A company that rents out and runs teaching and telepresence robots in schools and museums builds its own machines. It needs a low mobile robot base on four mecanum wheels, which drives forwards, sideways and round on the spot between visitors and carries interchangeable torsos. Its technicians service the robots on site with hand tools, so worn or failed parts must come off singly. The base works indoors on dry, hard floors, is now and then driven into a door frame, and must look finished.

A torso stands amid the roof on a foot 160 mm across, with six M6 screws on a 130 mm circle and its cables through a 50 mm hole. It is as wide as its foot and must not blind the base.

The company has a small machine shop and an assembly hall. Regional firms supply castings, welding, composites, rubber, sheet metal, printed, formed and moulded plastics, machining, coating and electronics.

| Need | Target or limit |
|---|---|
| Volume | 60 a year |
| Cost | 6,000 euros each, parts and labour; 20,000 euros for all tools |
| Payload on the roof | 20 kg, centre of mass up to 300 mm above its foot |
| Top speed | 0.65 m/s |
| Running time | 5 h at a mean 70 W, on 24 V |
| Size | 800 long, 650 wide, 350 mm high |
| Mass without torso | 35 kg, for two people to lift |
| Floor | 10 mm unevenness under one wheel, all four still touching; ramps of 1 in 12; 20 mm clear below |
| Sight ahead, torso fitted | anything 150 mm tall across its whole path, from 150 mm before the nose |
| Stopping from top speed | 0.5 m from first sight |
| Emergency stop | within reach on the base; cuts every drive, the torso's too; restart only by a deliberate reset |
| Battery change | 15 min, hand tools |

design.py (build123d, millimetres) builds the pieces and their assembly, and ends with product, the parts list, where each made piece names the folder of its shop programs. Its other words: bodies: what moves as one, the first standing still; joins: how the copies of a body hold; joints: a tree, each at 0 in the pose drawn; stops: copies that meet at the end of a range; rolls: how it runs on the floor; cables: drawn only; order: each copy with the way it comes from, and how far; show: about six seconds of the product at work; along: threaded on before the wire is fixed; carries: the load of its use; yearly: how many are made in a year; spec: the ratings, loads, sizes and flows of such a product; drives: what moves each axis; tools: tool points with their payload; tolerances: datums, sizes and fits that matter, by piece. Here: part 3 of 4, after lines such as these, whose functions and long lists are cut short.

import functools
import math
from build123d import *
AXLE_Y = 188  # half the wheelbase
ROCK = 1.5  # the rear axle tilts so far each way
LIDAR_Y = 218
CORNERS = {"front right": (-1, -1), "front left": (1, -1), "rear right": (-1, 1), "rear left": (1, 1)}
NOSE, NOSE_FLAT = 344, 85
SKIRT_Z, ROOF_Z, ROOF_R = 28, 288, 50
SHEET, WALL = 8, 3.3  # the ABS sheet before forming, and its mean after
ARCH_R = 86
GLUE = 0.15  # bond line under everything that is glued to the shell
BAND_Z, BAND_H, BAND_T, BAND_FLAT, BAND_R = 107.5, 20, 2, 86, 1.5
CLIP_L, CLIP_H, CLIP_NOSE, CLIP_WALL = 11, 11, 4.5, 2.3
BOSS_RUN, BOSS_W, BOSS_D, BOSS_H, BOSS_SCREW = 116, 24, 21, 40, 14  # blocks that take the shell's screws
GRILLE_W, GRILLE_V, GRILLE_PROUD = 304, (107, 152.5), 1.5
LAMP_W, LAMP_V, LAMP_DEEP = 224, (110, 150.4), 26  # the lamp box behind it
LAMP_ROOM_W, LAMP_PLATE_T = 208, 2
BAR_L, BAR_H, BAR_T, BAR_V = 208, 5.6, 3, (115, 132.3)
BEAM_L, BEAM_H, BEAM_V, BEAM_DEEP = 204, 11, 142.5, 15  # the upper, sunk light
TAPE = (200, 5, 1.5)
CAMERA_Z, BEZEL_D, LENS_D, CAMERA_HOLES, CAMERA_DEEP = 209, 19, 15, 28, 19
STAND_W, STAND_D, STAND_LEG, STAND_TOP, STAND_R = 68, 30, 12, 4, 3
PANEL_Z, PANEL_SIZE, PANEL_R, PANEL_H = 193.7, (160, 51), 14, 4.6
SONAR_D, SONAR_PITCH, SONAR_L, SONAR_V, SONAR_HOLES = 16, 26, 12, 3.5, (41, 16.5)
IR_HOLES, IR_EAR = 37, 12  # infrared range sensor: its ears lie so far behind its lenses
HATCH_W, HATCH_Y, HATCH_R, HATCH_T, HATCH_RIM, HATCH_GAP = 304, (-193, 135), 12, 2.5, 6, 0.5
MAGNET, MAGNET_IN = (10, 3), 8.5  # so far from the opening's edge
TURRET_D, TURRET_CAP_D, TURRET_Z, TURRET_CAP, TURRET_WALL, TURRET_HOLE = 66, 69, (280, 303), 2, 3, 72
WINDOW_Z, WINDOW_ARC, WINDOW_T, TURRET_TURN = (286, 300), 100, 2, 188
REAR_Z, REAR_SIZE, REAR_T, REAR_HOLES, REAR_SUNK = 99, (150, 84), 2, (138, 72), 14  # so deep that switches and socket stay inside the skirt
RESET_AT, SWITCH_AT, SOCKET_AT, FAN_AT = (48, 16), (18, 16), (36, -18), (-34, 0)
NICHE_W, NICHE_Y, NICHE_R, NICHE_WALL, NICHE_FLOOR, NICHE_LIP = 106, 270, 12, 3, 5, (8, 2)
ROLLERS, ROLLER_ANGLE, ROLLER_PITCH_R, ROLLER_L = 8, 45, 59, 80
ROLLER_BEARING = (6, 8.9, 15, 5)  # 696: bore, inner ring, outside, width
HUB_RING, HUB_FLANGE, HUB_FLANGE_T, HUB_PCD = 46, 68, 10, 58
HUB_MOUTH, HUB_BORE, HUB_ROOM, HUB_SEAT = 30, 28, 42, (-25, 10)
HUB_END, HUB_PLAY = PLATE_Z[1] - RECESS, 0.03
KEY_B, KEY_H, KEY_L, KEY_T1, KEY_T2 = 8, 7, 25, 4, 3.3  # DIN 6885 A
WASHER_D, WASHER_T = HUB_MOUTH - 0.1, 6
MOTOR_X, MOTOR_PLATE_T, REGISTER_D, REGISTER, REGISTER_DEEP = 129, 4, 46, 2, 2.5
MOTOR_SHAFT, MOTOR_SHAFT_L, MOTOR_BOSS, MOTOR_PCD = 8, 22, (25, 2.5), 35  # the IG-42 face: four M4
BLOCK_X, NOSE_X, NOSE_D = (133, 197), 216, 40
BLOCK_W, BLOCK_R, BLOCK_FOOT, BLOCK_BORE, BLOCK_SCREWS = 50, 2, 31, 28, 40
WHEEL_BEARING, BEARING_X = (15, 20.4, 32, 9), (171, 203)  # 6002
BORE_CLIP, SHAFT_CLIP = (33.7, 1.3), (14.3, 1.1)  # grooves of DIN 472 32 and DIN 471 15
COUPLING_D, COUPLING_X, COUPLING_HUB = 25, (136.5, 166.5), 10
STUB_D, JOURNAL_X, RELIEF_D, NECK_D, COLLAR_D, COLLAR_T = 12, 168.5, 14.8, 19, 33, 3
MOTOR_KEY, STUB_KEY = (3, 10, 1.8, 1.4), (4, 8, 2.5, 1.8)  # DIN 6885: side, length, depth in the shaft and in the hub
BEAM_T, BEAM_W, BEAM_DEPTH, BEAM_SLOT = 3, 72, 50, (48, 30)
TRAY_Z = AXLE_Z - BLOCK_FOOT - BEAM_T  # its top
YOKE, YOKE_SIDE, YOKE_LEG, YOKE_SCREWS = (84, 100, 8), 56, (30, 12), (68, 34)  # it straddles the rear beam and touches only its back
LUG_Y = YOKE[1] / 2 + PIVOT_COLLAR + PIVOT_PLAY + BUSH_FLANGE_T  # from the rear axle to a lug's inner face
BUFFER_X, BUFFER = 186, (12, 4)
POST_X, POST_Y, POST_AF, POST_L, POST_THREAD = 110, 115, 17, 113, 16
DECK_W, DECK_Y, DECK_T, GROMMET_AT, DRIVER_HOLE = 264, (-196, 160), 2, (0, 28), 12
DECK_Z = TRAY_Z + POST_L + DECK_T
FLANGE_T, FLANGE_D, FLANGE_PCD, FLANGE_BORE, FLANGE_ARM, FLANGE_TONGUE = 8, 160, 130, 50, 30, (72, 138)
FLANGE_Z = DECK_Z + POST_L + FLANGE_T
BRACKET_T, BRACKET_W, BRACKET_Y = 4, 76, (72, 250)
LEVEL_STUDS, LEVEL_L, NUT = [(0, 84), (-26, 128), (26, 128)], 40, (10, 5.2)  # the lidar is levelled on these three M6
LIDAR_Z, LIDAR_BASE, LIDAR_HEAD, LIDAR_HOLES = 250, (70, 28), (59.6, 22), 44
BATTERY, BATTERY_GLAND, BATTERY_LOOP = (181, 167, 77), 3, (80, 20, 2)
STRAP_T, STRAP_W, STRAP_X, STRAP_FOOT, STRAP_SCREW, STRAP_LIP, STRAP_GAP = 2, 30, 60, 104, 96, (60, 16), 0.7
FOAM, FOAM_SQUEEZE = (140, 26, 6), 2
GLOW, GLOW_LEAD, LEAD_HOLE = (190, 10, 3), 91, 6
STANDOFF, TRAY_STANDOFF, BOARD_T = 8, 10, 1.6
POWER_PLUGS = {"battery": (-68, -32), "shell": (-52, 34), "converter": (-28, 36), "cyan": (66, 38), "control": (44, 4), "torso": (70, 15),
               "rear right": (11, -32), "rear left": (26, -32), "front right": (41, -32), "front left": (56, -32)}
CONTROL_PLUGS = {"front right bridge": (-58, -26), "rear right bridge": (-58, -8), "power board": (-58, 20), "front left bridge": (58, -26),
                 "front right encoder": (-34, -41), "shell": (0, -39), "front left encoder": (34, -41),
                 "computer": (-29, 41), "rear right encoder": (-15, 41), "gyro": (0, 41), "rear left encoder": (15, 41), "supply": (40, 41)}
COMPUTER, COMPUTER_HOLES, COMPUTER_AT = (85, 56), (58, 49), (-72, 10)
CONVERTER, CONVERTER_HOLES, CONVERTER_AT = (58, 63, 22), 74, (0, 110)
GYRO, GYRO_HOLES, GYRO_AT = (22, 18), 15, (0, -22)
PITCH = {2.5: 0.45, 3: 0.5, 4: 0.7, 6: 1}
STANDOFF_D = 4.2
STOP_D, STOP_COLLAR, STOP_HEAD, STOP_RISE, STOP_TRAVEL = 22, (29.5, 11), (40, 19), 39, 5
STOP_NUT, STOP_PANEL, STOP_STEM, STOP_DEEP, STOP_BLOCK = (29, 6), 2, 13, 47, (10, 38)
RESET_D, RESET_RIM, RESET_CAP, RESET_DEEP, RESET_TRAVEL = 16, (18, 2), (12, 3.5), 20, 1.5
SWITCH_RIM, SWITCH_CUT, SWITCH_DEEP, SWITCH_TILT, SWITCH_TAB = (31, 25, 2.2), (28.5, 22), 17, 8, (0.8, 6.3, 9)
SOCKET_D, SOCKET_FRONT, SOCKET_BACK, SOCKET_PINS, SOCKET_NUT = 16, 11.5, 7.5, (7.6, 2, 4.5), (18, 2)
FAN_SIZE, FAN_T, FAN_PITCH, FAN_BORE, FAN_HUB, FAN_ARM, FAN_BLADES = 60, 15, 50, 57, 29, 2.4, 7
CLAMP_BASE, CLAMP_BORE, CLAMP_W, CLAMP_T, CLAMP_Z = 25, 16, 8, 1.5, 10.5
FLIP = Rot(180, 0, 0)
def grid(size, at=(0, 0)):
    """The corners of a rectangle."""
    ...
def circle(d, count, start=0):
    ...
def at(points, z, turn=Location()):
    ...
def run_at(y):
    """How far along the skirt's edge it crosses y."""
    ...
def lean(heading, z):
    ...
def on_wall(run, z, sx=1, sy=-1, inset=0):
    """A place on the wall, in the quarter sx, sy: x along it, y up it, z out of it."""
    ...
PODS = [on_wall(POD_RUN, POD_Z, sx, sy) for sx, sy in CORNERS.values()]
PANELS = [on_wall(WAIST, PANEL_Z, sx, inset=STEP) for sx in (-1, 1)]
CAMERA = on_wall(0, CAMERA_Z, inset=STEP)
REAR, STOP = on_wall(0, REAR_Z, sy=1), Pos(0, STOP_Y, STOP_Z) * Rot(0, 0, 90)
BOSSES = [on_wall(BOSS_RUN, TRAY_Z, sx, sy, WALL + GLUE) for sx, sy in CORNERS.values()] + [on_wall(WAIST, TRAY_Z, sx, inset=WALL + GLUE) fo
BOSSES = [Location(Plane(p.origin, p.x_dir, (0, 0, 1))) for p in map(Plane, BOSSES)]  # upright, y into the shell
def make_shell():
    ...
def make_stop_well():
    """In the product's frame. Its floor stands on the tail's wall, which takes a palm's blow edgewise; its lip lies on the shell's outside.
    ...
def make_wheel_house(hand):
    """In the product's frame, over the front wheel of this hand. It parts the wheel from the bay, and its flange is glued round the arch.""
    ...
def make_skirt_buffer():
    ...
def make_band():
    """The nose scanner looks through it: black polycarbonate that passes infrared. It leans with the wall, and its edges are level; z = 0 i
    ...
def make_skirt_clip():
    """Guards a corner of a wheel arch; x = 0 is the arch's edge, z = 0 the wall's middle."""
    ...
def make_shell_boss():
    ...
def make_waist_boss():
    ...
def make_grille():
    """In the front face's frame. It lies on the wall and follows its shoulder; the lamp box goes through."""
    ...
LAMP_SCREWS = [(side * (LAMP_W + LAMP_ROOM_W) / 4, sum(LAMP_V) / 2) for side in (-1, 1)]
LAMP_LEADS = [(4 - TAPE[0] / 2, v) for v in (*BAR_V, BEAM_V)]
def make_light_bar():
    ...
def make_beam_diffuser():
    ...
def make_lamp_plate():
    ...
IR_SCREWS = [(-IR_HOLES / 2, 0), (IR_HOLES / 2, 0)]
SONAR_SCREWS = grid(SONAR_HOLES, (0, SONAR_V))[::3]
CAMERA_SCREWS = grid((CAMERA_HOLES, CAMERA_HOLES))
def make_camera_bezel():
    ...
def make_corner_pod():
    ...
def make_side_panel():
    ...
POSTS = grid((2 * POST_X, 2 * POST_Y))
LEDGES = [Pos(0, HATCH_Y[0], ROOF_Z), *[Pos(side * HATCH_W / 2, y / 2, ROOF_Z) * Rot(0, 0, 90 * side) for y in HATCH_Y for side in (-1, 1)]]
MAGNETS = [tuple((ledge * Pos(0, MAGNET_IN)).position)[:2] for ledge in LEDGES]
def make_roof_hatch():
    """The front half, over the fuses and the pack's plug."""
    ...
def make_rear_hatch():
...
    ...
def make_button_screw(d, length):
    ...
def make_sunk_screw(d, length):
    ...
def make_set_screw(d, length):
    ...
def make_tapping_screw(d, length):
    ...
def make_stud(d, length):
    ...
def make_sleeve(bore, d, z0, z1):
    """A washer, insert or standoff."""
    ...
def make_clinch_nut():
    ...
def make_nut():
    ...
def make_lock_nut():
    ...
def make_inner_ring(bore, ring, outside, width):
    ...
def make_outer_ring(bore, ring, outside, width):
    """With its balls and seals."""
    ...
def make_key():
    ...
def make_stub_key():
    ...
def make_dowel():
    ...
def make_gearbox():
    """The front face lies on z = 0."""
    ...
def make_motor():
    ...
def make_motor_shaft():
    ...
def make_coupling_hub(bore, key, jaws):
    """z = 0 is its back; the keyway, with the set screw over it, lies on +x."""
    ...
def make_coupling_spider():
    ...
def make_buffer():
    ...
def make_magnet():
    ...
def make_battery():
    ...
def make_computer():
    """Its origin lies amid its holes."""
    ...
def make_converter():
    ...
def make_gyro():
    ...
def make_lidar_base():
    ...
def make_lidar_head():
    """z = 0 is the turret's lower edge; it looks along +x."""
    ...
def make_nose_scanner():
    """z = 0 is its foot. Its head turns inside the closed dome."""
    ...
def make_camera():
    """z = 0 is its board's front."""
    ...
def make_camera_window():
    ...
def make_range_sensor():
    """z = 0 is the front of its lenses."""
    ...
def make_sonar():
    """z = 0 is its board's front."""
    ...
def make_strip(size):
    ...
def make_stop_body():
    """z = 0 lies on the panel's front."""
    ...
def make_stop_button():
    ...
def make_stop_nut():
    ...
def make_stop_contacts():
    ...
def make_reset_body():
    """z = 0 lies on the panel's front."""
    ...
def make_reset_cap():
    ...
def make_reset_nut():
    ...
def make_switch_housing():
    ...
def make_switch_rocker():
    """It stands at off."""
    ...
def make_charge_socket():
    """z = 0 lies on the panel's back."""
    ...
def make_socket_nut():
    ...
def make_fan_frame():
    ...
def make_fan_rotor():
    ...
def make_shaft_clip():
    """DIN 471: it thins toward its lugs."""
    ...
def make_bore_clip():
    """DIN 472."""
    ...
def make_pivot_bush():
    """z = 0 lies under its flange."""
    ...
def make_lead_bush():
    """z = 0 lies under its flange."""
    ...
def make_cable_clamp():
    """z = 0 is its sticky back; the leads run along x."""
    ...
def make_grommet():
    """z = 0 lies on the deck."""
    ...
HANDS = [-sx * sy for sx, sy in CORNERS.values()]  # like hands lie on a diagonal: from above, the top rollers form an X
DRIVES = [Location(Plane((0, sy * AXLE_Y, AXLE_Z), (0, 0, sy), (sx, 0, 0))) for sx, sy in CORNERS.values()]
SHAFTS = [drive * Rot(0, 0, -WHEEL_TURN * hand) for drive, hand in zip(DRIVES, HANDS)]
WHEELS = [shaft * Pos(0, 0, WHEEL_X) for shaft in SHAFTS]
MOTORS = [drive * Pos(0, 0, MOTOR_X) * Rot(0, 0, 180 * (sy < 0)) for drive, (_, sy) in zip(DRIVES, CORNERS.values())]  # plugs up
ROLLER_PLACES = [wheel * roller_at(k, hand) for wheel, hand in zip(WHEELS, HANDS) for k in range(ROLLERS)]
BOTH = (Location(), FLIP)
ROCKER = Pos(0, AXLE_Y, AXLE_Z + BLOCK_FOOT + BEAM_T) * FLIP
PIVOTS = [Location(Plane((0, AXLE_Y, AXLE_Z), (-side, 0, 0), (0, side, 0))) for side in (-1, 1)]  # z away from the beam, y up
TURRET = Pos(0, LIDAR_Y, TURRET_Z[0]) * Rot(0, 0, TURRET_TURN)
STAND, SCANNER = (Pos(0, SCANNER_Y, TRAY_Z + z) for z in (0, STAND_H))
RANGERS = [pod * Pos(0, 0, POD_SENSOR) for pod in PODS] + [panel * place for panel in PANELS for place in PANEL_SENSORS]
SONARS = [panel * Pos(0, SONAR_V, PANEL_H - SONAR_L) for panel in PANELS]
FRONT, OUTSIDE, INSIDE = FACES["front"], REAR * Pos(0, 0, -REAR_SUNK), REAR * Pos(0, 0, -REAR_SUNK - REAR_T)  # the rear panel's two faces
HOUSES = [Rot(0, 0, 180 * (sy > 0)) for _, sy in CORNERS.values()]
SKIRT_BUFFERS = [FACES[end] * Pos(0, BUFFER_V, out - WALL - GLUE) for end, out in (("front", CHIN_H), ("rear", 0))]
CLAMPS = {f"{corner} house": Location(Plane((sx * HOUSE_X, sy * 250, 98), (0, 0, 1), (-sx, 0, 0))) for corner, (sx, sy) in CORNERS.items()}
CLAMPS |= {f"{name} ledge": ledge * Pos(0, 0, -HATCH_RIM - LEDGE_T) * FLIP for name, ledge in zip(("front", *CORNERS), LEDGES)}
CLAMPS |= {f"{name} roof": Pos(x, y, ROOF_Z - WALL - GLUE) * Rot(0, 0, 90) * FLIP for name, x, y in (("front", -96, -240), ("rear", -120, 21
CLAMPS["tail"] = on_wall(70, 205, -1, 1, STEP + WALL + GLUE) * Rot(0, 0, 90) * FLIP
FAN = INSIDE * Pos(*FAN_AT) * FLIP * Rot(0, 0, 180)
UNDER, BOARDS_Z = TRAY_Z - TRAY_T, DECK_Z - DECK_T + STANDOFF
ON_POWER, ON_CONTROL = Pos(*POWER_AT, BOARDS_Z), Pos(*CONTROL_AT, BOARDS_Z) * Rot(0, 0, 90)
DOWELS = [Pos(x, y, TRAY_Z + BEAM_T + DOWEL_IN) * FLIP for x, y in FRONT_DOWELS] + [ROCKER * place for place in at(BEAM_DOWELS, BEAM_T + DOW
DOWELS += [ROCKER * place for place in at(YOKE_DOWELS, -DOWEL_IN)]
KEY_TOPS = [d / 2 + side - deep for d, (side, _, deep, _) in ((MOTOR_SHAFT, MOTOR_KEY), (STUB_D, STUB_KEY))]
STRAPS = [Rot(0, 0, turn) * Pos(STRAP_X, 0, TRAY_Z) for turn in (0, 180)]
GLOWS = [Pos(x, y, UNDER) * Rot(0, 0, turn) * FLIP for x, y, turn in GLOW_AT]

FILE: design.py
def clip_at(sx, sy, end):
    """The clip on the corner of an arch, toward the nose or tail (1) or the waist (-1)."""
    grip = (CLIP_L + 1 - CLIP_NOSE) / 2
    place = on_wall(run_at(-AXLE_Y - end * ARCH_R) - end * grip, SKIRT_Z + CLIP_H / 2 - 0.5, sx, sy, WALL / 2)
    return place * Rot(0, 0, 180 * (Plane(place).x_dir.Y * sy * end < 0)) * Pos(-grip, 0, 0)


CLIPS = [clip_at(sx, sy, end) for sx, sy in CORNERS.values() for end in (1, -1)]


if __name__ == "__main__":
    plates, inner_plates = ({hand: make_wheel_plate(hand, outside) for hand in (-1, 1)} for outside in (True, False))
    hub, core, tread, axle, washer = make_wheel_hub(), make_roller_core(), make_roller_tread(), make_roller_axle(), make_end_washer()
    shaft, block, spacer, sleeve, motor_plate = make_wheel_shaft(), make_bearing_block(), make_bearing_spacer(), make_bearing_sleeve(), make_motor_plate()
    beam, lug, post, strap, pad, bridge = make_axle_beam(), make_pivot_lug(), make_post(), make_battery_strap(), make_battery_pad(), make_bridge_board()
    pod, panel, end_boss, waist_boss, clip, bar = make_corner_pod(), make_side_panel(), make_shell_boss(), make_waist_boss(), make_skirt_clip(), make_light_bar()
    small_inner, small_outer, inner, outer = (make(*size) for size in (ROLLER_BEARING, WHEEL_BEARING) for make in (make_inner_ring, make_outer_ring))
    gearbox, motor, motor_shaft, key, stub_key, dowel = make_gearbox(), make_motor(), make_motor_shaft(), make_key(), make_stub_key(), make_dowel()
    motor_hub, wheel_hub, spider, set_screw = make_coupling_hub(MOTOR_SHAFT, MOTOR_KEY, 0), make_coupling_hub(STUB_D, STUB_KEY, 90), make_coupling_spider(), make_set_screw(4, 5)
    bore_clip, shaft_clip, bush, pivot = make_bore_clip(), make_shaft_clip(), make_pivot_bush(), make_pivot_pin()
    insert, stud, buffer, magnet = make_sleeve(4, 5, -8, 0), make_stud(6, 30), make_buffer(), make_magnet()
    standoff, small_standoff, long_standoff = (make_sleeve(d, STANDOFF_D, 0, high) for d, high in ((3, STANDOFF), (2.5, STANDOFF), (3, TRAY_STANDOFF)))
    clinch, lock_nut, lead_bush, ledge, short_m4 = make_clinch_nut(), make_lock_nut(), make_lead_bush(), make_hatch_ledge(), make_button_screw(4, 8)
    skirt_buffer, clamp, nut, level_stud = make_skirt_buffer(), make_cable_clamp(), make_nut(), make_stud(6, LEVEL_L)
    ranger, sonar, tape, glow = make_range_sensor(), make_sonar(), make_strip(TAPE), make_strip(GLOW)
    m3, m4, m6, tapping, fine = make_button_screw(3, 6), make_button_screw(4, 12), make_button_screw(6, 16), make_tapping_screw(2.9, 9.5), make_tapping_screw(2.2, 6.5)
    seats = [place * end * Pos(0, 0, CORE_SHOULDER) for place in ROLLER_PLACES for end in BOTH]
    assembly = Compound(children=[
        Location() * make_shell(),  # Shell
        Pos(0, lean(0, BAND_Z) - NOSE - GLUE, BAND_Z) * make_band(),  # Bumper band
        *[place * clip for place in CLIPS],  # Skirt clip
        *[place * end_boss for place in BOSSES[:4]],  # Shell boss
        *[place * waist_boss for place in BOSSES[4:]],  # Waist boss
        *[place * Pos(0, BOSS_SCREW, 0) * FLIP * insert for place in BOSSES],  # Boss insert
        *[place * m4 for place in at(SHELL_SCREWS, UNDER, FLIP)],  # Shell screw
        *[place * skirt_buffer for place in SKIRT_BUFFERS],  # Skirt buffer
        *[place * make_wheel_house(hand) for place, hand in zip(HOUSES, HANDS) if hand < 0],  # Left-hand wheel house
        *[place * make_wheel_house(hand) for place, hand in zip(HOUSES, HANDS) if hand > 0],  # Right-hand wheel house
        *[place * clamp for place in CLAMPS.values()],  # Cable clamp
        FRONT * make_grille(),  # Grille
        *[FRONT * Pos(0, v, GRILLE_PROUD - BAR_T) * bar for v in BAR_V],  # Light bar diffuser
        FRONT * Pos(0, BEAM_V, -BEAM_DEEP - BAR_T - GLUE) * make_beam_diffuser(),  # Headlight diffuser
        FRONT * Pos(0, 0, -LAMP_DEEP - LAMP_PLATE_T) * make_lamp_plate(),  # Lamp plate
        *[FRONT * Pos(0, v, -LAMP_DEEP) * tape for v in (*BAR_V, BEAM_V)],  # White LED strip
        *[FRONT * place * tapping for place in at(LAMP_SCREWS, -LAMP_DEEP - LAMP_PLATE_T, FLIP)],  # Lamp screw
        CAMERA * make_camera_bezel(),  # Camera bezel
        CAMERA * Pos(0, 0, -0.55) * make_camera_window(),  # Camera window
        CAMERA * Pos(0, 0, -CAMERA_DEEP) * make_camera(),  # Camera
        *[CAMERA * place * fine for place in at(CAMERA_SCREWS, -CAMERA_DEEP - BOARD_T, FLIP)],  # Camera screw
        *[place * pod for place in PODS],  # Corner pod
        *[place * panel for place in PANELS],  # Side panel
        *[place * ranger for place in RANGERS],  # Range sensor
        *[place * hole * tapping for place in RANGERS for hole in at(IR_SCREWS, -IR_EAR - 1.5, FLIP)],  # Sensor screw
        *[place * sonar for place in SONARS],  # Ultrasonic sensor
        *[place * hole * fine for place in PANELS for hole in at(SONAR_SCREWS, PANEL_H - SONAR_L - BOARD_T, FLIP)],  # Ultrasonic screw
        REAR * make_rear_well(),  # Rear well
        *[INSIDE * place * insert for place in at(grid(REAR_HOLES), 0)],  # Well insert
        INSIDE * make_rear_panel(),  # Rear panel
        *[OUTSIDE * place * short_m4 for place in at(grid(REAR_HOLES), 0)],  # Panel screw
        *[INSIDE * place * lock_nut for place in at(FAN_SCREWS, -FAN_T, FLIP)],  # Lock nut
        *[OUTSIDE * place * make_button_screw(4, 25) for place in at(FAN_SCREWS, 0)],  # Fan screw
        FAN * make_fan_frame(),  # Fan frame
        FAN * make_fan_rotor(),  # Fan rotor
        Location() * make_stop_well(),  # Stop well
        STOP * make_stop_body(),  # Emergency stop body
        STOP * make_stop_button(),  # Emergency stop button
        STOP * Pos(0, 0, STOP_PANEL - NICHE_FLOOR) * make_stop_nut(),  # Emergency stop nut
        STOP * make_stop_contacts(),  # Emergency stop contacts
        OUTSIDE * Pos(*RESET_AT) * make_reset_body(),  # Reset button body
        OUTSIDE * Pos(*RESET_AT) * make_reset_cap(),  # Reset button cap
        OUTSIDE * Pos(*RESET_AT) * make_reset_nut(),  # Reset button nut
        OUTSIDE * Pos(*SWITCH_AT) * make_switch_housing(),  # Main switch housing
        OUTSIDE * Pos(*SWITCH_AT) * make_switch_rocker(),  # Main switch rocker
        INSIDE * Pos(*SOCKET_AT) * make_charge_socket(),  # Charge socket
        INSIDE * Pos(*SOCKET_AT) * make_socket_nut(),  # Charge socket nut
        Pos(0, 0, ROOF_Z) * make_roof_hatch(),  # Roof hatch
        Pos(0, 0, ROOF_Z) * make_rear_hatch(),  # Rear hatch
        *[place * ledge for place in LEDGES],  # Hatch ledge
        *[place * magnet for place in at(MAGNETS, ROOF_Z - HATCH_RIM)],  # Hatch magnet
        *[place * magnet for place in at(MAGNETS, ROOF_Z - HATCH_RIM - MAGNET[1])],  # Ledge magnet
        Pos(0, 0, FLANGE_Z) * make_seat_cover(),  # Seat cover
        TURRET * make_lidar_turret(),  # Lidar turret
        TURRET * Pos(0, 0, WINDOW_Z[0] - TURRET_Z[0]) * make_lidar_window(),  # Lidar window
        TURRET * make_lidar_head(),  # Lidar head
        Pos(0, LIDAR_Y, LIDAR_Z) * make_lidar_base(),  # Lidar base
        Pos(0, 0, LIDAR_Z - BRACKET_T) * make_lidar_bracket(),  # Lidar bracket
        *[place * make_button_screw(3, 10) for place in at(grid((LIDAR_HOLES, LIDAR_HOLES), (0, LIDAR_Y)), LIDAR_Z - BRACKET_T, FLIP)],  # Lidar screw
        *[place * level_stud for place in at(LEVEL_STUDS, FLANGE_Z)],  # Levelling stud
        *[place * nut for z in (FLANGE_Z - FLANGE_T - NUT[1], LIDAR_Z, LIDAR_Z - BRACKET_T - NUT[1]) for place in at(LEVEL_STUDS, z)],  # Levelling nut
        SCANNER * make_nose_scanner(),  # Nose scanner
        STAND * make_scanner_stand(),  # Scanner stand
        *[SCANNER * place * make_button_screw(3, 10) for place in at(SCANNER_SCREWS, -STAND_TOP, FLIP)],  # Scanner screw
        *[place * insert for place in at(STAND_HOLES, TRAY_Z, FLIP)],  # Stand insert
        *[place * m4 for place in at(STAND_HOLES, UNDER, FLIP)],  # Stand screw
        *[wheel * plates[hand] for wheel, hand in zip(WHEELS, HANDS) if hand < 0],  # Left-hand wheel plate
        *[wheel * plates[hand] for wheel, hand in zip(WHEELS, HANDS) if hand > 0],  # Right-hand wheel plate
        *[wheel * FLIP * inner_plates[hand] for wheel, hand in zip(WHEELS, HANDS) if hand < 0],  # Left-hand inner plate
        *[wheel * FLIP * inner_plates[hand] for wheel, hand in zip(WHEELS, HANDS) if hand > 0],  # Right-hand inner plate
        *[wheel * hub for wheel in WHEELS],  # Wheel hub
        *[wheel * place * make_sunk_screw(4, 20) for wheel in WHEELS for place in at(circle(HUB_PCD, ROLLERS), HUB_END)],  # Hub screw
        *[wheel * FLIP * place * make_button_screw(4, 20) for wheel in WHEELS for place in at(circle(HUB_PCD, ROLLERS), HUB_END)],  # Inner plate screw
        *[place * core for place in ROLLER_PLACES],  # Roller core
        *[place * tread for place in ROLLER_PLACES],  # Roller tread
        *[place * axle for place in ROLLER_PLACES],  # Roller axle
        *[place * small_inner for place in seats],  # Roller bearing inner ring
        *[place * small_outer for place in seats],  # Roller bearing outer ring
        *[place * end * Pos(0, 0, PIN_END) * make_button_screw(4, 10) for place in ROLLER_PLACES for end in BOTH],  # Roller screw
        *[wheel * Pos(0, 0, HUB_SEAT[1]) * washer for wheel in WHEELS],  # End washer
        *[wheel * Pos(0, 0, HUB_SEAT[1] + WASHER_T) * m6 for wheel in WHEELS],  # Wheel screw
        *[place * shaft for place in SHAFTS],  # Wheel shaft
        *[place * Location(Plane((0, KEY_T1 - HUB_BORE / 2, KEY_X), (0, 0, 1), (0, -1, 0))) * key for place in SHAFTS],  # Wheel key
        *[place * Pos(STUB_D / 2 - STUB_KEY[2], 0, STUB_KEY_X[0]) * stub_key for place in SHAFTS],  # Coupling key
        *[place * block for place in DRIVES],  # Bearing block
        *[place * dowel for place in DOWELS],  # Dowel
        *[place * Pos(0, 0, x) * inner for place in DRIVES for x in BEARING_X],  # Wheel bearing inner ring
        *[place * Pos(0, 0, x) * outer for place in DRIVES for x in BEARING_X],  # Wheel bearing outer ring
        *[place * Pos(0, 0, BEARING_X[0] + WHEEL_BEARING[3]) * spacer for place in DRIVES],  # Bearing spacer
        *[place * Pos(0, 0, BEARING_X[0] + WHEEL_BEARING[3]) * sleeve for place in SHAFTS],  # Bearing sleeve
        *[place * Pos(0, 0, CLIP_X + 0.1) * bore_clip for place in DRIVES],  # Bore circlip
        *[place * Pos(0, 0, BEARING_X[0] - SHAFT_CLIP[1]) * shaft_clip for place in SHAFTS],  # Shaft circlip
        *[place * Pos(0, 0, COUPLING_X[0]) * motor_hub for place in SHAFTS],  # Coupling motor hub
        *[place * Pos(0, 0, COUPLING_X[0] + COUPLING_HUB) * spider for place in SHAFTS],  # Coupling spider
        *[place * Pos(0, 0, COUPLING_X[1]) * FLIP * wheel_hub for place in SHAFTS],  # Coupling wheel hub
        *[place * Pos(top + 5, 0, x) * Rot(0, 90, 0) * set_screw for place in SHAFTS for top, x in zip(KEY_TOPS, (COUPLING_X[0] + COUPLING_HUB / 2, COUPLING_X[1] - COUPLING_HUB / 2))],  # Set screw
        *[place * Pos(0, 0, MOTOR_X) * motor_plate for place in DRIVES],  # Motor plate
        *[place * gearbox for place in MOTORS],  # Wheel gearbox
        *[place * motor for place in MOTORS],  # Wheel motor
        *[place * Pos(0, 0, MOTOR_X) * motor_shaft for place in SHAFTS],  # Gearbox shaft
        *[place * hole * make_sunk_screw(4, 12) for place in DRIVES for hole in at(circle(MOTOR_PCD, 4, 45), BLOCK_X[0] + REGISTER)],  # Gearbox screw
        *[place * hole * m4 for place in DRIVES for hole in at(grid((BLOCK_SCREWS, BLOCK_SCREWS)), MOTOR_X, FLIP)],  # Motor plate screw
        Pos(0, 0, UNDER) * make_tray(),  # Tray
        *[place * beam for place in (Pos(0, -AXLE_Y, TRAY_Z), ROCKER)],  # Axle beam
        *[place * make_button_screw(6, 20) for place in at(FRONT_SCREWS, UNDER, FLIP)],  # Front axle screw
        *[ROCKER * hole * m6 for hole in at(BEAM_SCREWS, 0, FLIP)],  # Block screw
        *[place * Pos(0, 0, LUG_Y) * Rot(0, 180, 0) * lug for place in PIVOTS],  # Pivot lug
        *[place * m6 for place in at(LUG_HOLES, UNDER, FLIP)],  # Lug screw
        *[place * Pos(0, 0, LUG_Y) * FLIP * bush for place in PIVOTS],  # Pivot bush
        *[place * Pos(0, 0, YOKE[1] / 2) * pivot for place in PIVOTS],  # Pivot pin
        ROCKER * make_pivot_yoke(),  # Pivot yoke
        *[ROCKER * hole * make_button_screw(6, 12) for hole in at(YOKE_HOLES, BEAM_T)],  # Yoke screw
        *[place * buffer for place in at([(-BUFFER_X, AXLE_Y), (BUFFER_X, AXLE_Y)], TRAY_Z, FLIP)],  # Rocker buffer
        *[place * post for z in (TRAY_Z, DECK_Z) for place in at(POSTS, z)],  # Post
        *[place * m6 for place in at(POSTS, UNDER, FLIP)],  # Post screw
        *[place * stud for place in at(POSTS, DECK_Z - DECK_T / 2 + 15)],  # Post stud
        Pos(0, 0, FLANGE_Z - FLANGE_T) * make_roof_flange(),  # Roof flange
        *[place * make_sunk_screw(6, 20) for place in at(POSTS, FLANGE_Z)],  # Flange screw
        Pos(0, 0, DECK_Z - DECK_T) * make_deck(),  # Deck
        Pos(*GROMMET_AT, DECK_Z) * make_grommet(),  # Grommet
        Pos(0, 0, TRAY_Z) * make_battery(),  # Battery
        *[place * strap for place in STRAPS],  # Battery strap
        *[place * Pos(0, 0, BATTERY[2] - FOAM_SQUEEZE) * pad for place in STRAPS],  # Battery pad
        *[place * m4 for place in at(STRAP_HOLES, TRAY_Z + STRAP_T)],  # Strap screw
        *[place * clinch for place in at(STRAP_HOLES, UNDER, FLIP) + at(CONVERTER_SCREWS, DECK_Z - DECK_T, FLIP)],  # Clinch nut
        *[place * bridge for place in BRIDGES],  # Bridge board
        ON_POWER * make_power_board(),  # Power board
        ON_CONTROL * make_controller_board(),  # Controller board
        Pos(*GYRO_AT, BOARDS_Z) * make_gyro(),  # Inertial sensor
        Pos(*COMPUTER_AT, BOARDS_Z) * make_computer(),  # Computer
        Pos(*CONVERTER_AT, DECK_Z) * make_converter(),  # Converter
        *[place * short_m4 for place in at(CONVERTER_SCREWS, DECK_Z + 3)],  # Converter screw
        *[place * long_standoff for place in at(BRIDGE_STANDOFFS, UNDER)],  # Tray standoff
        *[place * standoff for place in at(DECK_STANDOFFS, DECK_Z - DECK_T)],  # Deck standoff
        *[place * small_standoff for place in at(COMPUTER_STANDOFFS, DECK_Z - DECK_T)],  # Computer standoff
        *[place * m3 for place in at(BRIDGE_STANDOFFS, UNDER + TRAY_STANDOFF + BOARD_T) + at(DECK_STANDOFFS, BOARDS_Z + BOARD_T)],  # Board screw
        *[place * make_button_screw(2.5, 6) for place in at(COMPUTER_STANDOFFS, BOARDS_Z + BOARD_T)],  # Computer screw
        *[place * glow for place in GLOWS],  # Cyan LED strip

        *[place * lead_bush for place in at(GLOW_HOLES, TRAY_Z) + [FRONT * hole for hole in at(LAMP_LEADS, -LAMP_DEEP - LAMP_PLATE_T, FLIP)]],  # Lead bush
    ])


# ======== Product

def some(piece, count, group=0):
    """The names of a piece's copies, taken in groups of so many."""
    return [f"{piece}-{group * count + k + 1}" for k in range(count)]


def way(place, local=(0, 0, 1)):
    """A direction of a place, in the product's frame."""
    plane = Plane(place)
    return [round(v, 5) for v in plane.x_dir * local[0] + plane.y_dir * local[1] + plane.z_dir * local[2]]


def spot(place, *local):
    return [round(v, 3) for v in (place * Pos(*local or (0, 0, 0))).position]


def put(copies, direction=(0, 0, 1), travel=30):
    return {"put": [copies] if isinstance(copies, str) else copies, "from": list(direction), "travel": travel}


def made(material, finish, **more):
    return {"material": material, "finish": finish, **more}


def bought(name, finish, material=None, grams=None, **more):
    return {"bought": name, "finish": finish, **({"material": material, "grams": grams} if material else {}), **more}


def thread(d, start, end, male=False, pitch=None):
    return {"male": male, "d": d, "pitch": pitch or PITCH[d], "from": list(start), "to": list(end)}


ALU, SHEET_ALU, STEEL = "aluminium 6061-T6", "aluminium 5052-H32", "free-cutting steel 11SMnPb30"
WHITE, BLACK = "#f2f2f2 paint", "#343436 paint"
GEARMOTOR = "planetary gear motor 42 mm, 24 V, 130 rpm, 3 N m, 3 A, gearbox 49:1, keyed shaft, with encoder and suppression capacitors"
COUPLING = "jaw coupling 25 x 30, bores 8 and 12 with keyways, 9 N m"
LIDAR = "360 degree lidar scanner, 12 m, 10 Hz, 5 V 2 W, with belt motor and encoder"
MUSHROOM = "emergency stop button 22 mm, 40 mm head, twist release, 2 NC"
RESET = "momentary push button switch 16 mm, 1 NO, 36 V 2 A"
SWITCH = "rectangular rocker switch 31 x 25, cut-out 28.5 x 22, 2-pole, 16 A"
SOCKET = "GX aviation connector, 16 mm panel socket, 3 pins, 125 V, 7 A"
BLOWER = "axial fan 60 x 60 x 15, 12 V 2 W, 28 m3/h"

PIECES = {
    "Shell": made("ABS", "#f2f2f2 plastic"),
    "Bumper band": made("PC", "#38383a plastic"),
    "Skirt clip": made("PA12", WHITE),
    "Shell boss": made("ABS", "white plastic"),
    "Grille": made("PA12", BLACK),
    "Light bar diffuser": made("acrylic", "#ffffff plastic"),
    "Headlight diffuser": made("acrylic", "#ffffff plastic"),
    "Lamp plate": made(SHEET_ALU, "aluminium"),
    "Camera bezel": made("PA12", BLACK),
    "Corner pod": made("PA12", WHITE),
    "Side panel": made("PA12", WHITE),
    "Rear panel": made(SHEET_ALU, WHITE),
    "Roof hatch": made("PA12", WHITE),
    "Seat cover": made("PA12", WHITE),
    "Lidar turret": made("PA12", WHITE),
    "Lidar window": made("acrylic", "#1c1c20 plastic"),
    "Lidar bracket": made(SHEET_ALU, "aluminium"),
    "Left-hand wheel plate": made(ALU, "#3a3a3c anodised aluminium"),
    "Right-hand wheel plate": made(ALU, "#3a3a3c anodised aluminium"),
    "Wheel hub": made(ALU, "aluminium"),
    "Roller core": made(ALU, "#3a3a3c anodised aluminium"),
    "Roller tread": made("TPU", "#303032 rubber"),
    "Roller axle": made(STEEL, "blackened steel"),
    "End washer": made(STEEL, "blackened steel"),
    "Wheel shaft": made("steel C45", "blackened steel"),
    "Bearing block": made(ALU, "aluminium"),
    "Bearing spacer": made(ALU, "aluminium"),
    "Motor plate": made(ALU, "aluminium"),
    "Tray": made(SHEET_ALU, "aluminium"),
    "Axle beam": made(SHEET_ALU, "aluminium"),
    "Pivot lug": made(ALU, "aluminium"),
    "Post": made(ALU, "aluminium"),
    "Roof flange": made(ALU, "aluminium"),
    "Deck": made(SHEET_ALU, "aluminium"),
    "Battery strap": made(SHEET_ALU, "aluminium"),
    "Battery pad": made("foam", "black foam"),
    "Bridge board": made("FR4", "green"),
    "Power board": made("FR4", "green"),
    "Controller board": made("FR4", "green"),
    "Pivot pin": made(STEEL, "blackened steel"),
    "Rear well": made("PA12", WHITE),
    "Hatch ledge": made("PA12", "white plastic"),
    "Waist boss": made("ABS", "white plastic"),
    "Bearing sleeve": made(ALU, "aluminium"),
    "Left-hand inner plate": made(ALU, "#3a3a3c anodised aluminium"),
    "Right-hand inner plate": made(ALU, "#3a3a3c anodised aluminium"),
    "Pivot yoke": made(ALU, "aluminium"),
    "Rear hatch": made("PA12", WHITE),
    "Stop well": made("PA12", WHITE),
    "Left-hand wheel house": made("PA12", "white plastic"),
    "Right-hand wheel house": made("PA12", "white plastic"),
    "Skirt buffer": made("rubber", "#38383a rubber"),
    "Scanner stand": made("PA12", "white plastic"),
}
for name, piece in PIECES.items():
    piece["folder"] = name.lower().replace(" ", "_").replace("-", "_")
for standard, finish, names in (
        ("ISO7380 M2.5x6 thread lock", "zinc steel", ["Computer screw"]),
        ("ISO7380 M3x6 thread lock", "zinc steel", ["Board screw"]),
        ("ISO7380 M3x10 nylon patch", "zinc steel", ["Lidar screw", "Scanner screw"]),  # liquid thread lock would crack the lidar's ABS
        ("ISO7380 M4x12 nylon patch", "zinc steel", ["Shell screw", "Stand screw"]),  # and that of the shell's bosses; the scanner's stand takes the same screw
        ("ISO7380 M4x8 thread lock", "zinc steel", ["Converter screw", "Panel screw"]),
        ("ISO7380 M4x12 thread lock", "zinc steel", ["Motor plate screw", "Strap screw"]),
        ("ISO7380 M4x10 thread lock", "blackened steel", ["Roller screw"]),
        ("ISO7380 M4x20 thread lock", "stainless steel", ["Inner plate screw"]),
        ("ISO7380 M4x25", "zinc steel", ["Fan screw"]),
        ("ISO7380 M6x12 thread lock", "zinc steel", ["Yoke screw"]),
        ("ISO7380 M6x16 thread lock", "zinc steel", ["Wheel screw", "Block screw", "Lug screw", "Post screw"]),
        ("ISO7380 M6x20 thread lock", "zinc steel", ["Front axle screw"]),
        ("ISO10642 M4x12 thread lock", "zinc steel", ["Gearbox screw"]),
        ("ISO10642 M4x20 thread lock", "stainless steel", ["Hub screw"]),
        ("ISO10642 M6x20 thread lock", "zinc steel", ["Flange screw"]),
        ("ISO4026 M4x5 thread lock", "blackened steel", ["Set screw"]),
        ("ISO2338 4x16", "steel", ["Dowel"]),
        ("TAPPING 2.9x9.5", "zinc steel", ["Lamp screw", "Sensor screw"]),
        ("TAPPING 2.2x6.5", "zinc steel", ["Camera screw", "Ultrasonic screw"]),
        ("ROD M6x30 thread lock", "zinc steel", ["Post stud"]),
        ("ROD M6x40 thread lock", "zinc steel", ["Levelling stud"]),
        ("ISO4032 M6", "zinc steel", ["Levelling nut"]),
        ("ISO10511 M4", "zinc steel", ["Lock nut"]),
        ("INSERT M4x8", "brass", ["Boss insert", "Well insert", "Stand insert"]),
        ("CLINCH M4", "zinc steel", ["Clinch nut"]),
        ("STANDOFF M3x8", "zinc steel", ["Deck standoff"]),
        ("STANDOFF M3x10", "zinc steel", ["Tray standoff"]),
        ("STANDOFF M2.5x8", "zinc steel", ["Computer standoff"]),
        ("BEARING 696", "blackened steel", ["Roller bearing inner ring", "Roller bearing outer ring"]),
        ("BEARING 6002", "steel", ["Wheel bearing inner ring", "Wheel bearing outer ring"]),
        ("FOOT 12x4", "black rubber", ["Rocker buffer"]),
        ("MAGNET 10x3", "nickel", ["Hatch magnet", "Ledge magnet"])):
    PIECES |= {name: bought(standard, finish) for name in names}
SET_THREAD = lambda bore, key: [thread(4, (COUPLING_D / 2, 0, COUPLING_HUB / 2), (bore / 2 + key[3], 0, COUPLING_HUB / 2))]
PIECES |= {
    "Wheel gearbox": bought(GEARMOTOR, "steel", "steel and zinc", 320, threads=[thread(4, (x, y, 0), (x, y, -8)) for x, y in circle(MOTOR_PCD, 4, 45)]),
    "Wheel motor": bought(GEARMOTOR, "grey zinc steel", "zinc steel", 350),
    "Gearbox shaft": bought(GEARMOTOR, "steel", "steel C45", 12),
    "Coupling motor hub": bought(COUPLING, "aluminium", "aluminium", 15, threads=SET_THREAD(MOTOR_SHAFT, MOTOR_KEY)),
    "Coupling wheel hub": bought(COUPLING, "aluminium", "aluminium", 13, threads=SET_THREAD(STUB_D, STUB_KEY)),
    "Coupling spider": bought(COUPLING, "red plastic", "polyurethane", 3),
    "Wheel key": bought("parallel key DIN6885 A 8 x 7 x 25, steel C45", "bright steel", "steel C45", 10.2),
    "Coupling key": bought("parallel key DIN6885 B 4 x 4 x 8, steel C45", "bright steel", "steel C45", 1),
    "Bore circlip": bought("bore circlip DIN 472 32 x 1.2, groove 33.7 x 1.3", "blackened spring steel", "spring steel", 2.3),
    "Shaft circlip": bought("shaft circlip DIN 471 15 x 1, groove 14.3 x 1.1", "blackened spring steel", "spring steel", 0.7),
    "Pivot bush": bought("flanged plain bush 10 x 12 x 10, flange 18, plastic", "dark grey plastic", "filled pa6 with solid lubricant", 0.71),
    "Lead bush": bought("nylon insulating bush 4.2 x 5.8, flange 9", "white plastic", "pa66", 0.1),
    "Cable clamp": bought("self-adhesive cable clamp for a 16 mm bundle, base 25 x 25, nylon", "white plastic", "pa66", 1.9),
    "Grommet": bought("rubber grommet for a 30 mm hole, 30 x 24, 2 mm panel", "black rubber", "rubber", 4.2, flexible=True),
    "Battery": bought("lithium-ion battery pack 24 V 20 Ah, 7S8P, with 40 A protection board and thermistor, pull loop, XT60 lead", "#24406e plastic", "lithium cells in ABS", 3200),
    "Converter": bought("DC-DC converter 18-36 V to 5 V 10 A, potted", "aluminium", "aluminium", 110),
    "Computer": bought("single-board computer 85 x 56, 5 V 8 W, with wireless and heat sink", "green", "FR4", 55),
    "Inertial sensor": bought("six-axis inertial sensor module, I2C, 5 V", "blue", "FR4", 3),
    "Lidar base": bought(LIDAR, "black plastic", "ABS", 115, threads=[thread(3, (x, y, 0), (x, y, 8)) for x, y in grid((LIDAR_HOLES, LIDAR_HOLES))]),
    "Lidar head": bought(LIDAR, "black plastic", "ABS", 55),
    "Nose scanner": bought("time-of-flight lidar scanner 38.6 x 38.6 x 33.5 in a closed dome, 905 nm class 1, 0.02 to 12 m, 10 Hz, 5 V 0.9 W, with USB lead", "black plastic", "ABS", 45,
                           threads=[thread(3, (x, y, 0), (x, y, 8)) for x, y in SCANNER_SCREWS]),
    "Camera": bought("USB camera module 32 x 32 with M12 lens, 5 V 1 W", "black plastic", "FR4", 14),
    "Camera window": bought("tinted glass window 15 x 1", "#26262a plastic", "glass", 0.5),
    "Range sensor": bought("infrared range sensor 10 to 80 cm, 5 V 30 mA", "#77777a plastic", "ABS", 3.6),
    "Ultrasonic sensor": bought("ultrasonic range sensor module 45 x 20, 5 V 15 mA", "#e4e4e4 plastic", "FR4", 9),
    "White LED strip": bought("white LED strip light 12 V 1 W, 200 x 5, self-adhesive", "white plastic", "polyimide", 2),
    "Cyan LED strip": bought("cyan LED strip light 12 V 1.5 W, 190 x 10, in a silicone sleeve, self-adhesive", "#40e8ff plastic", "polyimide", 7),
    "Fan frame": bought(BLOWER, "black plastic", "pbt, glass-filled", 24.4),
    "Fan rotor": bought(BLOWER, "dark grey plastic", "pbt, glass-filled, on a steel ring magnet", 16.8),
    "Emergency stop body": bought(MUSHROOM, "yellow plastic", "pa6", 14, threads=[thread(22, (0, 0, -13), (0, 0, -0.5), True, 1.5)]),
    "Emergency stop button": bought(MUSHROOM, "red plastic", "pa6", 14),
    "Emergency stop nut": bought(MUSHROOM, "grey plastic", "pa6", 4, threads=[thread(22, (0, 0, -STOP_PANEL - STOP_NUT[1]), (0, 0, -STOP_PANEL), False, 1.5)]),
    "Emergency stop contacts": bought(MUSHROOM, "grey plastic", "pa6", 28),
    "Reset button body": bought(RESET, "black plastic", "pa6", 5, threads=[thread(RESET_D, (0, 0, -14), (0, 0, -0.5), True, 1)]),
    "Reset button cap": bought(RESET, "blue plastic", "pa6", 0.8),
    "Reset button nut": bought(RESET, "nickel", "brass, nickel plated", 2.8, threads=[thread(RESET_D, (0, 0, -REAR_T - 3), (0, 0, -REAR_T), False, 1)]),
    "Main switch housing": bought(SWITCH, "black plastic", "pa66", 10.9),
    "Main switch rocker": bought(SWITCH, "black plastic", "pa66", 3.6),
    "Charge socket": bought(SOCKET, "nickel", "zinc alloy, nickel plated", 12, threads=[thread(SOCKET_D, (0, 0, 0), (0, 0, SOCKET_FRONT), True, 1)]),
    "Charge socket nut": bought(SOCKET, "nickel", "brass, nickel plated", 1.4, threads=[thread(16, (0, 0, 2), (0, 0, 4), False, 1)]),
}

bodies, joints, joins, order = {"frame": ["Tray-1"], "rocker": ["Axle beam-2", *some("Block screw", 8), *some("Dowel", 4, 1), "Pivot yoke-1", *some("Pivot pin", 2), *some("Yoke screw", 4), *some("Dowel", 2, 6)]}, [], [], []
BELOW = (0, 0, -1)
HANDED = ["Left-hand" if hand < 0 else "Right-hand" for hand in HANDS]


def joint(name, on, place, kind="hinge", local=(0, 0, 1), **more):
    joints.append({"name": name, "type": kind, "on": on, "moves": name, "at": spot(place), "axis": way(place, local), **more})


def group(name, *steps):
    order.append({"group": name, "steps": list(steps)})


joint("rocker", "frame", PIVOTS[1], range=[-ROCK, ROCK])  # it follows an uneven floor
for w, (corner, (sx, sy)) in enumerate(CORNERS.items()):
    one = lambda piece: f"{piece}-{w + 1}"
    wheel, carrier, out, inward = f"{corner} wheel", "frame" if sy < 0 else "rocker", (sx, 0, 0), (-sx, 0, 0)
    sides = [f"{HANDED[w]} {plate} plate-{w // 2 + 1}" for plate in ("wheel", "inner")]
    inners, outers, set_screws = some("Wheel bearing inner ring", 2, w), some("Wheel bearing outer ring", 2, w), some("Set screw", 2, w)
    coupling, gearmotor = [one(f"Coupling {part}") for part in ("motor hub", "spider", "wheel hub")], [one("Wheel gearbox"), one("Wheel motor")]
    bodies[carrier] += [*map(one, ("Bearing block", "Bearing spacer", "Bore circlip", "Motor plate")), *outers, *gearmotor, *some("Gearbox screw", 4, w), *some("Motor plate screw", 4, w)]
    bodies[wheel] = [*map(one, ("Wheel hub", "End washer", "Wheel screw", "Wheel shaft", "Wheel key", "Coupling key", "Bearing sleeve", "Shaft circlip", "Gearbox shaft")), *sides, *inners, *coupling, *set_screws,
                     *some("Hub screw", 8, w), *some("Inner plate screw", 8, w), *some("Roller axle", ROLLERS, w), *some("Roller bearing inner ring", 16, w), *some("Roller screw", 16, w)]
    joint(wheel, carrier, WHEELS[w], local=(0, 0, sx))
    joins += [[ring, one("Wheel shaft"), "press"] for ring in inners] + [[ring, one("Bearing block"), "press"] for ring in outers]  # the outer rings are a push fit, held by shoulder and circlip
    joins += [[one("Shaft circlip"), one("Wheel shaft"), "snap"], [one("Bore circlip"), one("Bearing block"), "snap"]] + [[pin, one("Bearing block"), "press"] for pin in some("Dowel", 2, w)]
    rolling = []
    for k in range(ROLLERS):
        r, roller = w * ROLLERS + k, f"{corner} roller {k + 1}"
        place, core, tread, axle = ROLLER_PLACES[r], *(f"Roller {part}-{r + 1}" for part in ("core", "tread", "axle"))
        rings = list(zip(some("Roller bearing inner ring", 2, r), some("Roller bearing outer ring", 2, r)))
        bodies[roller] = [core, tread, *(ring for _, ring in rings)]
        joint(roller, wheel, place)
        joins += [[tread, core, "overmould"]] + [[ring, core, "press"] for _, ring in rings]
        group(roller, {"put": [core]}, put(tread, way(place), ROLLER_L), put(list(rings[1]), way(place, BELOW), 10), put(list(rings[0]), way(place), 10))
        head, tail = some("Roller screw", 2, r)
        group(f"{roller} axle", {"put": [axle]}, put(head, way(place), 15))
        rolling += [put("@" + roller, way(place, (1, 0, 0)), 50), put(f"@{roller} axle", way(place), 2 * PIN_END + 15), put(tail, way(place, BELOW))]
    # The eight axles alone clock the inner plate; its screws, which do not centre it, are tightened with feelers at the ends of two opposite rollers
    group(wheel, {"put": [one("Wheel hub")]}, put(sides[0], out), put(some("Hub screw", 8, w), out), put(sides[1], inward), *rolling, put(some("Inner plate screw", 8, w), inward))
    group(f"{corner} motor", {"put": [*gearmotor, one("Gearbox shaft")]}, put(one("Motor plate"), out), put(some("Gearbox screw", 4, w), out))
    group(f"{corner} drive", {"put": [one("Bearing block")]}, put(some("Dowel", 2, w), (0, 0, sy), 15),
          put([inners[0], outers[0]], out, 50), put(one("Bearing spacer"), out, 40), put(one("Bearing sleeve"), out, 40), put([inners[1], outers[1]], out), put(one("Bore circlip"), out),
          put(one("Wheel shaft"), out, 65), put(one("Shaft circlip"), inward, 45), put(one("Coupling key"), inward, 35), put(coupling, inward, 40), put(f"@{corner} motor", inward), put(some("Motor plate screw", 4, w), inward, 20),
          put(set_screws, way(SHAFTS[w], (1, 0, 0)), 35), put(one("Wheel key"), way(SHAFTS[w], (0, -1, 0)), 10))

bodies |= {"lidar": ["Lidar head-1", "Lidar turret-1", "Lidar window-1"], "fan": ["Fan rotor-1"], "stop button": ["Emergency stop button-1"], "reset button": ["Reset button cap-1"], "main switch": ["Main switch rocker-1"]}
joint("lidar", "frame", TURRET)
joint("fan", "frame", FAN)
joint("stop button", "frame", STOP * Pos(0, 0, STOP_RISE), "slide", (0, 0, -1), range=[0, STOP_TRAVEL], holds_by=["Emergency stop button-1", "Emergency stop body-1"])
joint("reset button", "frame", OUTSIDE * Pos(*RESET_AT, RESET_CAP[1]), "slide", (0, 0, -1), range=[0, RESET_TRAVEL], holds_by="hand")
joint("main switch", "frame", OUTSIDE * Pos(*SWITCH_AT, SWITCH_RIM[2] / 2), local=(0, 1, 0), range=[0, 2 * SWITCH_TILT], holds_by=["Main switch rocker-1", "Main switch housing-1"])

BOSS_NAMES = some("Shell boss", 4) + some("Waist boss", 2)
HOUSE_NAMES = [f"{hand} wheel house-{w // 2 + 1}" for w, hand in enumerate(HANDED)]
HATCHES = {"Roof hatch-1": some("Hatch magnet", 3), "Rear hatch-1": some("Hatch magnet", 5)[3:]}
for host, how, copies in (
        ("Shell-1", "glue", ["Bumper band-1"]),  # with an elastic MS polymer, which does not craze it; the bead seals the scanner's slot and is kept out of it
        ("Shell-1", "glue", ["Grille-1", "Camera bezel-1", *some("Skirt clip", 8), *BOSS_NAMES, *some("Corner pod", 4), *some("Side panel", 2), "Rear well-1", *some("Hatch ledge", 5)]),
        ("Shell-1", "glue", ["Stop well-1", *HOUSE_NAMES, *some("Skirt buffer", 2)]),
        ("Grille-1", "glue", ["Headlight diffuser-1", *some("Light bar diffuser", 2)]),
        ("Lamp plate-1", "glue", [*some("White LED strip", 3), *some("Lead bush", 7)[4:]]),
        ("Camera bezel-1", "glue", ["Camera window-1"]),
        ("Lidar turret-1", "glue", ["Lidar window-1", "Lidar head-1"]),
        *((hatch, "glue", magnets) for hatch, magnets in HATCHES.items()),
        ("Pivot yoke-1", "press", [*some("Pivot pin", 2), *some("Dowel", 2, 6)]),
        ("Roof flange-1", "rests", ["Seat cover-1"]),
        ("Rear panel-1", "snap", ["Main switch housing-1"]),
        ("Tray-1", "glue", [*some("Cyan LED strip", 4), *some("Rocker buffer", 2), *some("Lead bush", 4)]),
        ("Tray-1", "press", [*some("Tray standoff", 16), *some("Clinch nut", 4)]),
        ("Deck-1", "press", [*some("Deck standoff", 12), *some("Computer standoff", 4), *some("Clinch nut", 2, 2)]),
        ("Deck-1", "snap", ["Grommet-1"]),
        ("Scanner stand-1", "press", some("Stand insert", 2)),
        ("Rear well-1", "press", some("Well insert", 4))):  # brass inserts, here and in the bosses, are melted in with a hot tip
    joins += [[copy, host, how] for copy in copies]
for piece, host, how, count in (("Pivot bush", "Pivot lug", "press", 2), ("Battery pad", "Battery strap", "glue", 2), ("Ledge magnet", "Hatch ledge", "glue", 5), ("Hatch magnet", "Ledge magnet", "magnet", 5)):
    joins += [[a, b, how] for a, b in zip(some(piece, count), some(host, count))]
joins += [[insert, block, "press"] for insert, block in zip(some("Boss insert", 6), BOSS_NAMES)] + [[pin, f"Pivot lug-{k + 1}", "press"] for k in range(2) for pin in some("Dowel", 2, 4 + k)]
joins += [[clamp, host, "glue"] for clamp, host in zip(some("Cable clamp", len(CLAMPS)), HOUSE_NAMES + some("Hatch ledge", 5) + ["Shell-1"] * 3)]

INTO = (0, 0, -1)
for k, place in enumerate(PIVOTS):
    group(f"lug {k + 1}", {"put": [f"Pivot lug-{k + 1}"]}, put(f"Pivot bush-{k + 1}", way(place, INTO), 15), put(some("Dowel", 2, 4 + k), BELOW, 15))
    group(f"strap {k + 1}", {"put": [f"Battery strap-{k + 1}"]}, put(f"Battery pad-{k + 1}", BELOW, 90))
group("yoke", {"put": ["Pivot yoke-1"]}, put(some("Dowel", 2, 6), BELOW, 20), *(put(f"Pivot pin-{k + 1}", way(place), 15) for k, place in enumerate(PIVOTS)))
group("rear axle", {"put": ["Axle beam-2"]}, put("@yoke", travel=60), put(some("Yoke screw", 4), BELOW, 20),
      put("@rear right drive", BELOW, 70), put("@rear left drive", BELOW, 70), put(some("Block screw", 8)), *(put(f"@lug {k + 1}", way(place), 20) for k, place in enumerate(PIVOTS)))
group("deck", {"put": ["Deck-1"]}, put([*some("Deck standoff", 12), *some("Computer standoff", 4), *some("Clinch nut", 2, 2)], BELOW, 15), put("Grommet-1"),
      put(["Power board-1", "Controller board-1", "Inertial sensor-1", "Computer-1", "Converter-1"]), put([*some("Board screw", 28)[16:], *some("Computer screw", 4), *some("Converter screw", 2)]))
group("turret", {"put": ["Lidar turret-1"]}, put("Lidar window-1", way(TURRET, (1, 0, 0))))
# With the shell on and the hatch off, the nuts on either side of the bracket are set until the beam passes as high over the nose as over the tail; a sixth of a turn is 0.2 degrees
group("roof flange", {"put": ["Roof flange-1"]}, put(some("Levelling stud", 3), BELOW, 15), put(some("Levelling nut", 3), BELOW, 40), put(some("Levelling nut", 3, 1), BELOW),
      put("Lidar bracket-1", BELOW), put(some("Levelling nut", 3, 2), BELOW), put(["Lidar base-1", "Lidar head-1"], travel=60), put(some("Lidar screw", 4), BELOW), put("@turret"))
group("nose scanner", {"put": ["Scanner stand-1"]}, put(some("Stand insert", 2), BELOW), put("Nose scanner-1"), put(some("Scanner screw", 2), BELOW, 50))
group("lamp", {"put": ["Lamp plate-1"]}, put(some("Lead bush", 7)[4:], way(FRONT, INTO), 10), put(some("White LED strip", 3), way(FRONT)))
group("grille", {"put": ["Grille-1"]}, put(some("Light bar diffuser", 2), way(FRONT)), put("Headlight diffuser-1", way(FRONT, INTO)))
group("camera", {"put": ["Camera bezel-1"]}, put("Camera window-1", way(FRONT)), put("Camera-1", way(FRONT, INTO)), put(some("Camera screw", 4), way(FRONT, INTO)))
group("rear panel", {"put": ["Rear panel-1"]}, put(["Reset button body-1", "Reset button cap-1"], way(REAR), 35), put("Reset button nut-1", way(REAR, INTO)),
      put(["Main switch housing-1", "Main switch rocker-1"], way(REAR), 35), put("Charge socket-1", way(REAR, INTO)), put("Charge socket nut-1", way(REAR)),
      put(["Fan frame-1", "Fan rotor-1"], way(REAR, INTO)), put(some("Fan screw", 4), way(REAR)), put(some("Lock nut", 4), way(REAR, INTO)))
group("stop well", {"put": ["Stop well-1"]}, put(["Emergency stop body-1", "Emergency stop button-1"], travel=65), put("Emergency stop nut-1", BELOW), put("Emergency stop contacts-1", BELOW))
group("rear well", {"put": ["Rear well-1"]}, put(some("Well insert", 4), way(REAR), 45))
for k, name in enumerate(BOSS_NAMES):
    group(f"boss {k + 1}", {"put": [name]}, put(f"Boss insert-{k + 1}", BELOW))
for k in range(len(LEDGES)):
    group(f"ledge {k + 1}", {"put": [f"Hatch ledge-{k + 1}"]}, put(f"Ledge magnet-{k + 1}"))
# While their gap-filling acrylic glue sets, the bosses are screwed to a jig that has the tray's holes; each insert then bears on the tray.
# They are ABS like the shell, and carry the robot when it is lifted by its skirt: under 0.2 MPa in each bond. The camera's bezel is held to the outside by a gauge cap while its glue sets
group("shell", {"put": ["Shell-1"]},
      *(put(f"@boss {k + 1}", way(place, (0, 1, 0))) for k, place in enumerate(BOSSES)),
      *(put(copy, way(place, (-1, 0, 0)), 15) for copy, place in zip(some("Skirt clip", 8), CLIPS)),
      put("Bumper band-1", (0, -1, 0), 60), put("@grille", way(FRONT), 40), put("@lamp", way(FRONT, INTO)), put(some("Lamp screw", 2), way(FRONT, INTO)), put("@camera", way(FRONT, INTO)),
      *(put(copy, way(place)) for copy, place in zip(some("Corner pod", 4) + some("Side panel", 2), PODS + PANELS)),
      *(step for k, place in enumerate(RANGERS) for step in (put(f"Range sensor-{k + 1}", way(place, INTO), 20), put(some("Sensor screw", 2, k), way(place, INTO), 15))),
      *(step for k, place in enumerate(SONARS) for step in (put(f"Ultrasonic sensor-{k + 1}", way(place, INTO), 60), put(some("Ultrasonic screw", 2, k), way(place, INTO), 15))),
      *(put(f"@ledge {k + 1}", BELOW) for k in range(len(LEDGES))), *(put(house, (-sx, 0, 0), 40) for house, (sx, _) in zip(HOUSE_NAMES, CORNERS.values())),
      *(put(copy, way(place, INTO)) for copy, place in zip(some("Skirt buffer", 2), SKIRT_BUFFERS)),
      *(put(copy, way(place), 15) for copy, place in zip(some("Cable clamp", len(CLAMPS)), CLAMPS.values())),
      put("@stop well", travel=110), put("@rear well", way(REAR), 55), put("@rear panel", way(REAR), 60), put(some("Panel screw", 4), way(REAR), 30))
for hatch, magnets in HATCHES.items():
    group(hatch[:-2].lower(), {"put": [hatch]}, put(magnets, BELOW))
# Service, with or without a torso: the front hatch comes up by its finger pocket and is drawn off forward; all fuses, the pack's plug and the torso's terminal then lie open.
# The rear hatch is lifted by its open edge, and a fingertip tips the seat cover. The shell's three plugs are reached from above.
# Six screws free the shell. The straps' screws are reached through the deck: the right strap slackened and the left one drawn off, the pack slides out to the left by its loop.
# A wheel comes off by its one screw, a roller by its two, the nose scanner with its stand by two from below, and the rear panel by its four.
order += [
    {"put": ["Tray-1"]}, put([*some("Tray standoff", 16), *some("Clinch nut", 4)], BELOW, 15), put(some("Rocker buffer", 2)),
    put("Axle beam-1"), put("@front right drive", travel=70), put("@front left drive", travel=70), put(some("Front axle screw", 8), BELOW),
    put("@rear axle", travel=80), put(some("Lug screw", 4), BELOW), put(some("Lead bush", 4), travel=10),
    put(some("Post", 4)), put(some("Post screw", 4), BELOW), put(some("Cyan LED strip", 4), BELOW), put(some("Bridge board", 4)), put(some("Board screw", 16)),
    put("@nose scanner", travel=50), put(some("Stand screw", 2), BELOW),
    put("Battery-1", travel=130), put("@strap 1", travel=130), put("@strap 2", travel=130), put(some("Strap screw", 4), travel=20),
    put(some("Post stud", 4)), put("@deck", travel=40), put(some("Post", 4, 1)), put("@roof flange"), put(some("Flange screw", 4)),
    *(step for w, (corner, (sx, _)) in enumerate(CORNERS.items()) for step in (put(f"@{corner} wheel", (sx, 0, 0), 60), put(f"End washer-{w + 1}", (sx, 0, 0), 40), put(f"Wheel screw-{w + 1}", (sx, 0, 0), 55))),
    put("@shell", travel=290), put(some("Shell screw", 6), BELOW, 20), put("Seat cover-1"), put("@rear hatch"), put("@roof hatch"),
]

# Supply rails
#   Pack, 24 V 20 Ah, 21 to 29.4 V: three fuses side by side on the power board, for motors, switched rail and charger.
#   Motors, pack voltage, 12 A rated and 24 A peak: 30 A fuse, two 30 A relays in series, then a transistor and a 3 A fuse for a torso's drives, and for each bridge a 5 A blade fuse,
#     which bears the 6 A peak and opens on a stall's 8 to 10 A.
#   Switched, pack voltage, 5 A: main switch. It feeds both converters, the stop circuit and, through a 1.5 A resettable fuse, a torso's computer.
#   Lights and fan, 12 V 1 A: step-down converter on the power board.
#   Logic, 5 V 10 A: converter. It feeds the computer (lidar, nose scanner and camera by USB) and, through resettable fuses, the controller (1.1 A) and the shell's sensors (0.5 A).
# Stop circuit
#   Each of the stop button's two contacts breaks the coil of one relay; the computer stays on, and the controller reads the button.
#   The second relay holds itself: after a stop, after switching on and after charging, only the reset button brings the drives back.
#   The reset button is fed through the first relay's rest contact, so a welded relay allows no reset. Held for a second, it fills the bridges' capacitors
#     through 22 ohm and a 0.2 A resettable fuse; let go, the filling ends. The first relay closes once the rail has stood above 86% of the pack for a third of a second,
#     and only then a torso's drives are switched on.
#   The charger's plug bridges the socket's third pin to its minus, which drops that relay too.
#   Dropped, it lays 1 ohm across the motor rail, which empties the rail and brakes the wheels with no power.
# Drivers and inputs
#   Each wheel motor, 3 A rated and 6 A peak: its own bridge board; XT30 plugs, 1.5 mm2.
#   Each bridge, each encoder and the gyro: a keyed socket on the controller. Eight infrared and two ultrasonic sensors: one 16-way plug on the controller.
#   Stop button, reset button, main switch, charge socket, fan and white lights: one 12-way plug on the power board.
#   White and cyan lights: two transistors on the power board, dimmed by the controller.
#   Lidar, nose scanner and camera: a USB socket each on the computer. It merges the two scans, and masks a torso in the one and the shell in the other.
#   A torso brings its own leads down through the roof flange, to the power board's terminal and the computer's network socket.
# The frame's harness is tied to the posts. The shell's leads are clamped to the shell, and are plugged in through the hatch once it is on; they have 60 to spare at their plugs
cables = []


def cable(d, finish, *corners, end="frame"):
    """Straight runs between corners, each bent at a little over three diameters."""
    points = [Vector(p) for p in corners]
    ways = [(b - a).normalized() for a, b in zip(points, points[1:])]
    through = [(points[0], ways[0])]
    for p, a, b in zip(points[1:], ways, ways[1:]):
        back = 3.3 * d * math.tan(math.radians(a.get_angle(b) / 2))
        through += [(p - a * back, a), (p + b * back, b)]
    through.append((points[-1], ways[-1]))
    cables.append({"d": d, "finish": f"{finish} plastic",
                   "through": [[end if k == len(through) - 1 else "frame", [round(v, 2) for v in p], [round(v, 4) for v in a]] for k, (p, a) in enumerate(through)]})


def over(start, z, *stops):
    """Up from a plug to the height of a run, along it, and down to the last stop."""
    return [start, *[(*p[:2], z) for p in (start, *stops)], stops[-1]]


def lead(place, *local, out=15):
    """A straight way to a plug from behind it."""
    return [spot(place, *local[:2], local[2] - out), spot(place, *local)]


POWER_AT_PLUG = {name: spot(ON_POWER, *plug, BOARD_T) for name, plug in POWER_PLUGS.items()}
CONTROL_AT_PLUG = {name: spot(ON_CONTROL, *plug, BOARD_T) for name, plug in CONTROL_PLUGS.items()}
RUN = [DECK_Z + high for high in range(42, 85, 5)]  # heights of the harness above the deck
MOTOR_RUN, PAST_POSTS = DECK_Z - 22, POST_Y + 35
ON_COMPUTER, ON_CONVERTER, USB_X = Pos(*COMPUTER_AT, BOARDS_Z + BOARD_T), Pos(*CONVERTER_AT, DECK_Z + 9), -COMPUTER[0] / 2 - 11


def pin(board, plug, along):
    """A pin of a long plug, so far from its middle."""
    return spot(board, plug[0] + along, plug[1], BOARD_T)


LANES = circle(12, 9) + circle(4.8, 3)  # places side by side in a clamp; the inner three take the thickest leads
CLAMP_RUN, DROP_Z = 22, RUN[8] + 6  # a lead runs straight for so far on each side of a clamp, and comes down to its plug from this height


def clamped(d, finish, lane, start, clamps, *end):
    """From a part on the shell through its clamps, and down to a plug. A number among the clamps is a height to which it rises."""
    points = list(start)
    for clamp in clamps:
        if clamp in CLAMPS:
            ends = [spot(CLAMPS[clamp], side * CLAMP_RUN, LANES[lane][0], CLAMP_Z + LANES[lane][1]) for side in (-1, 1)]
            points += sorted(ends, key=lambda p: math.dist(p, points[-1]))
        else:
            points.append((*points[-1][:2], clamp))
    cable(d, finish, *points, (*end[0][:2], DROP_Z), *end)


ACROSS = ["front right ledge", "front ledge", "front left ledge"]  # to the controller's side
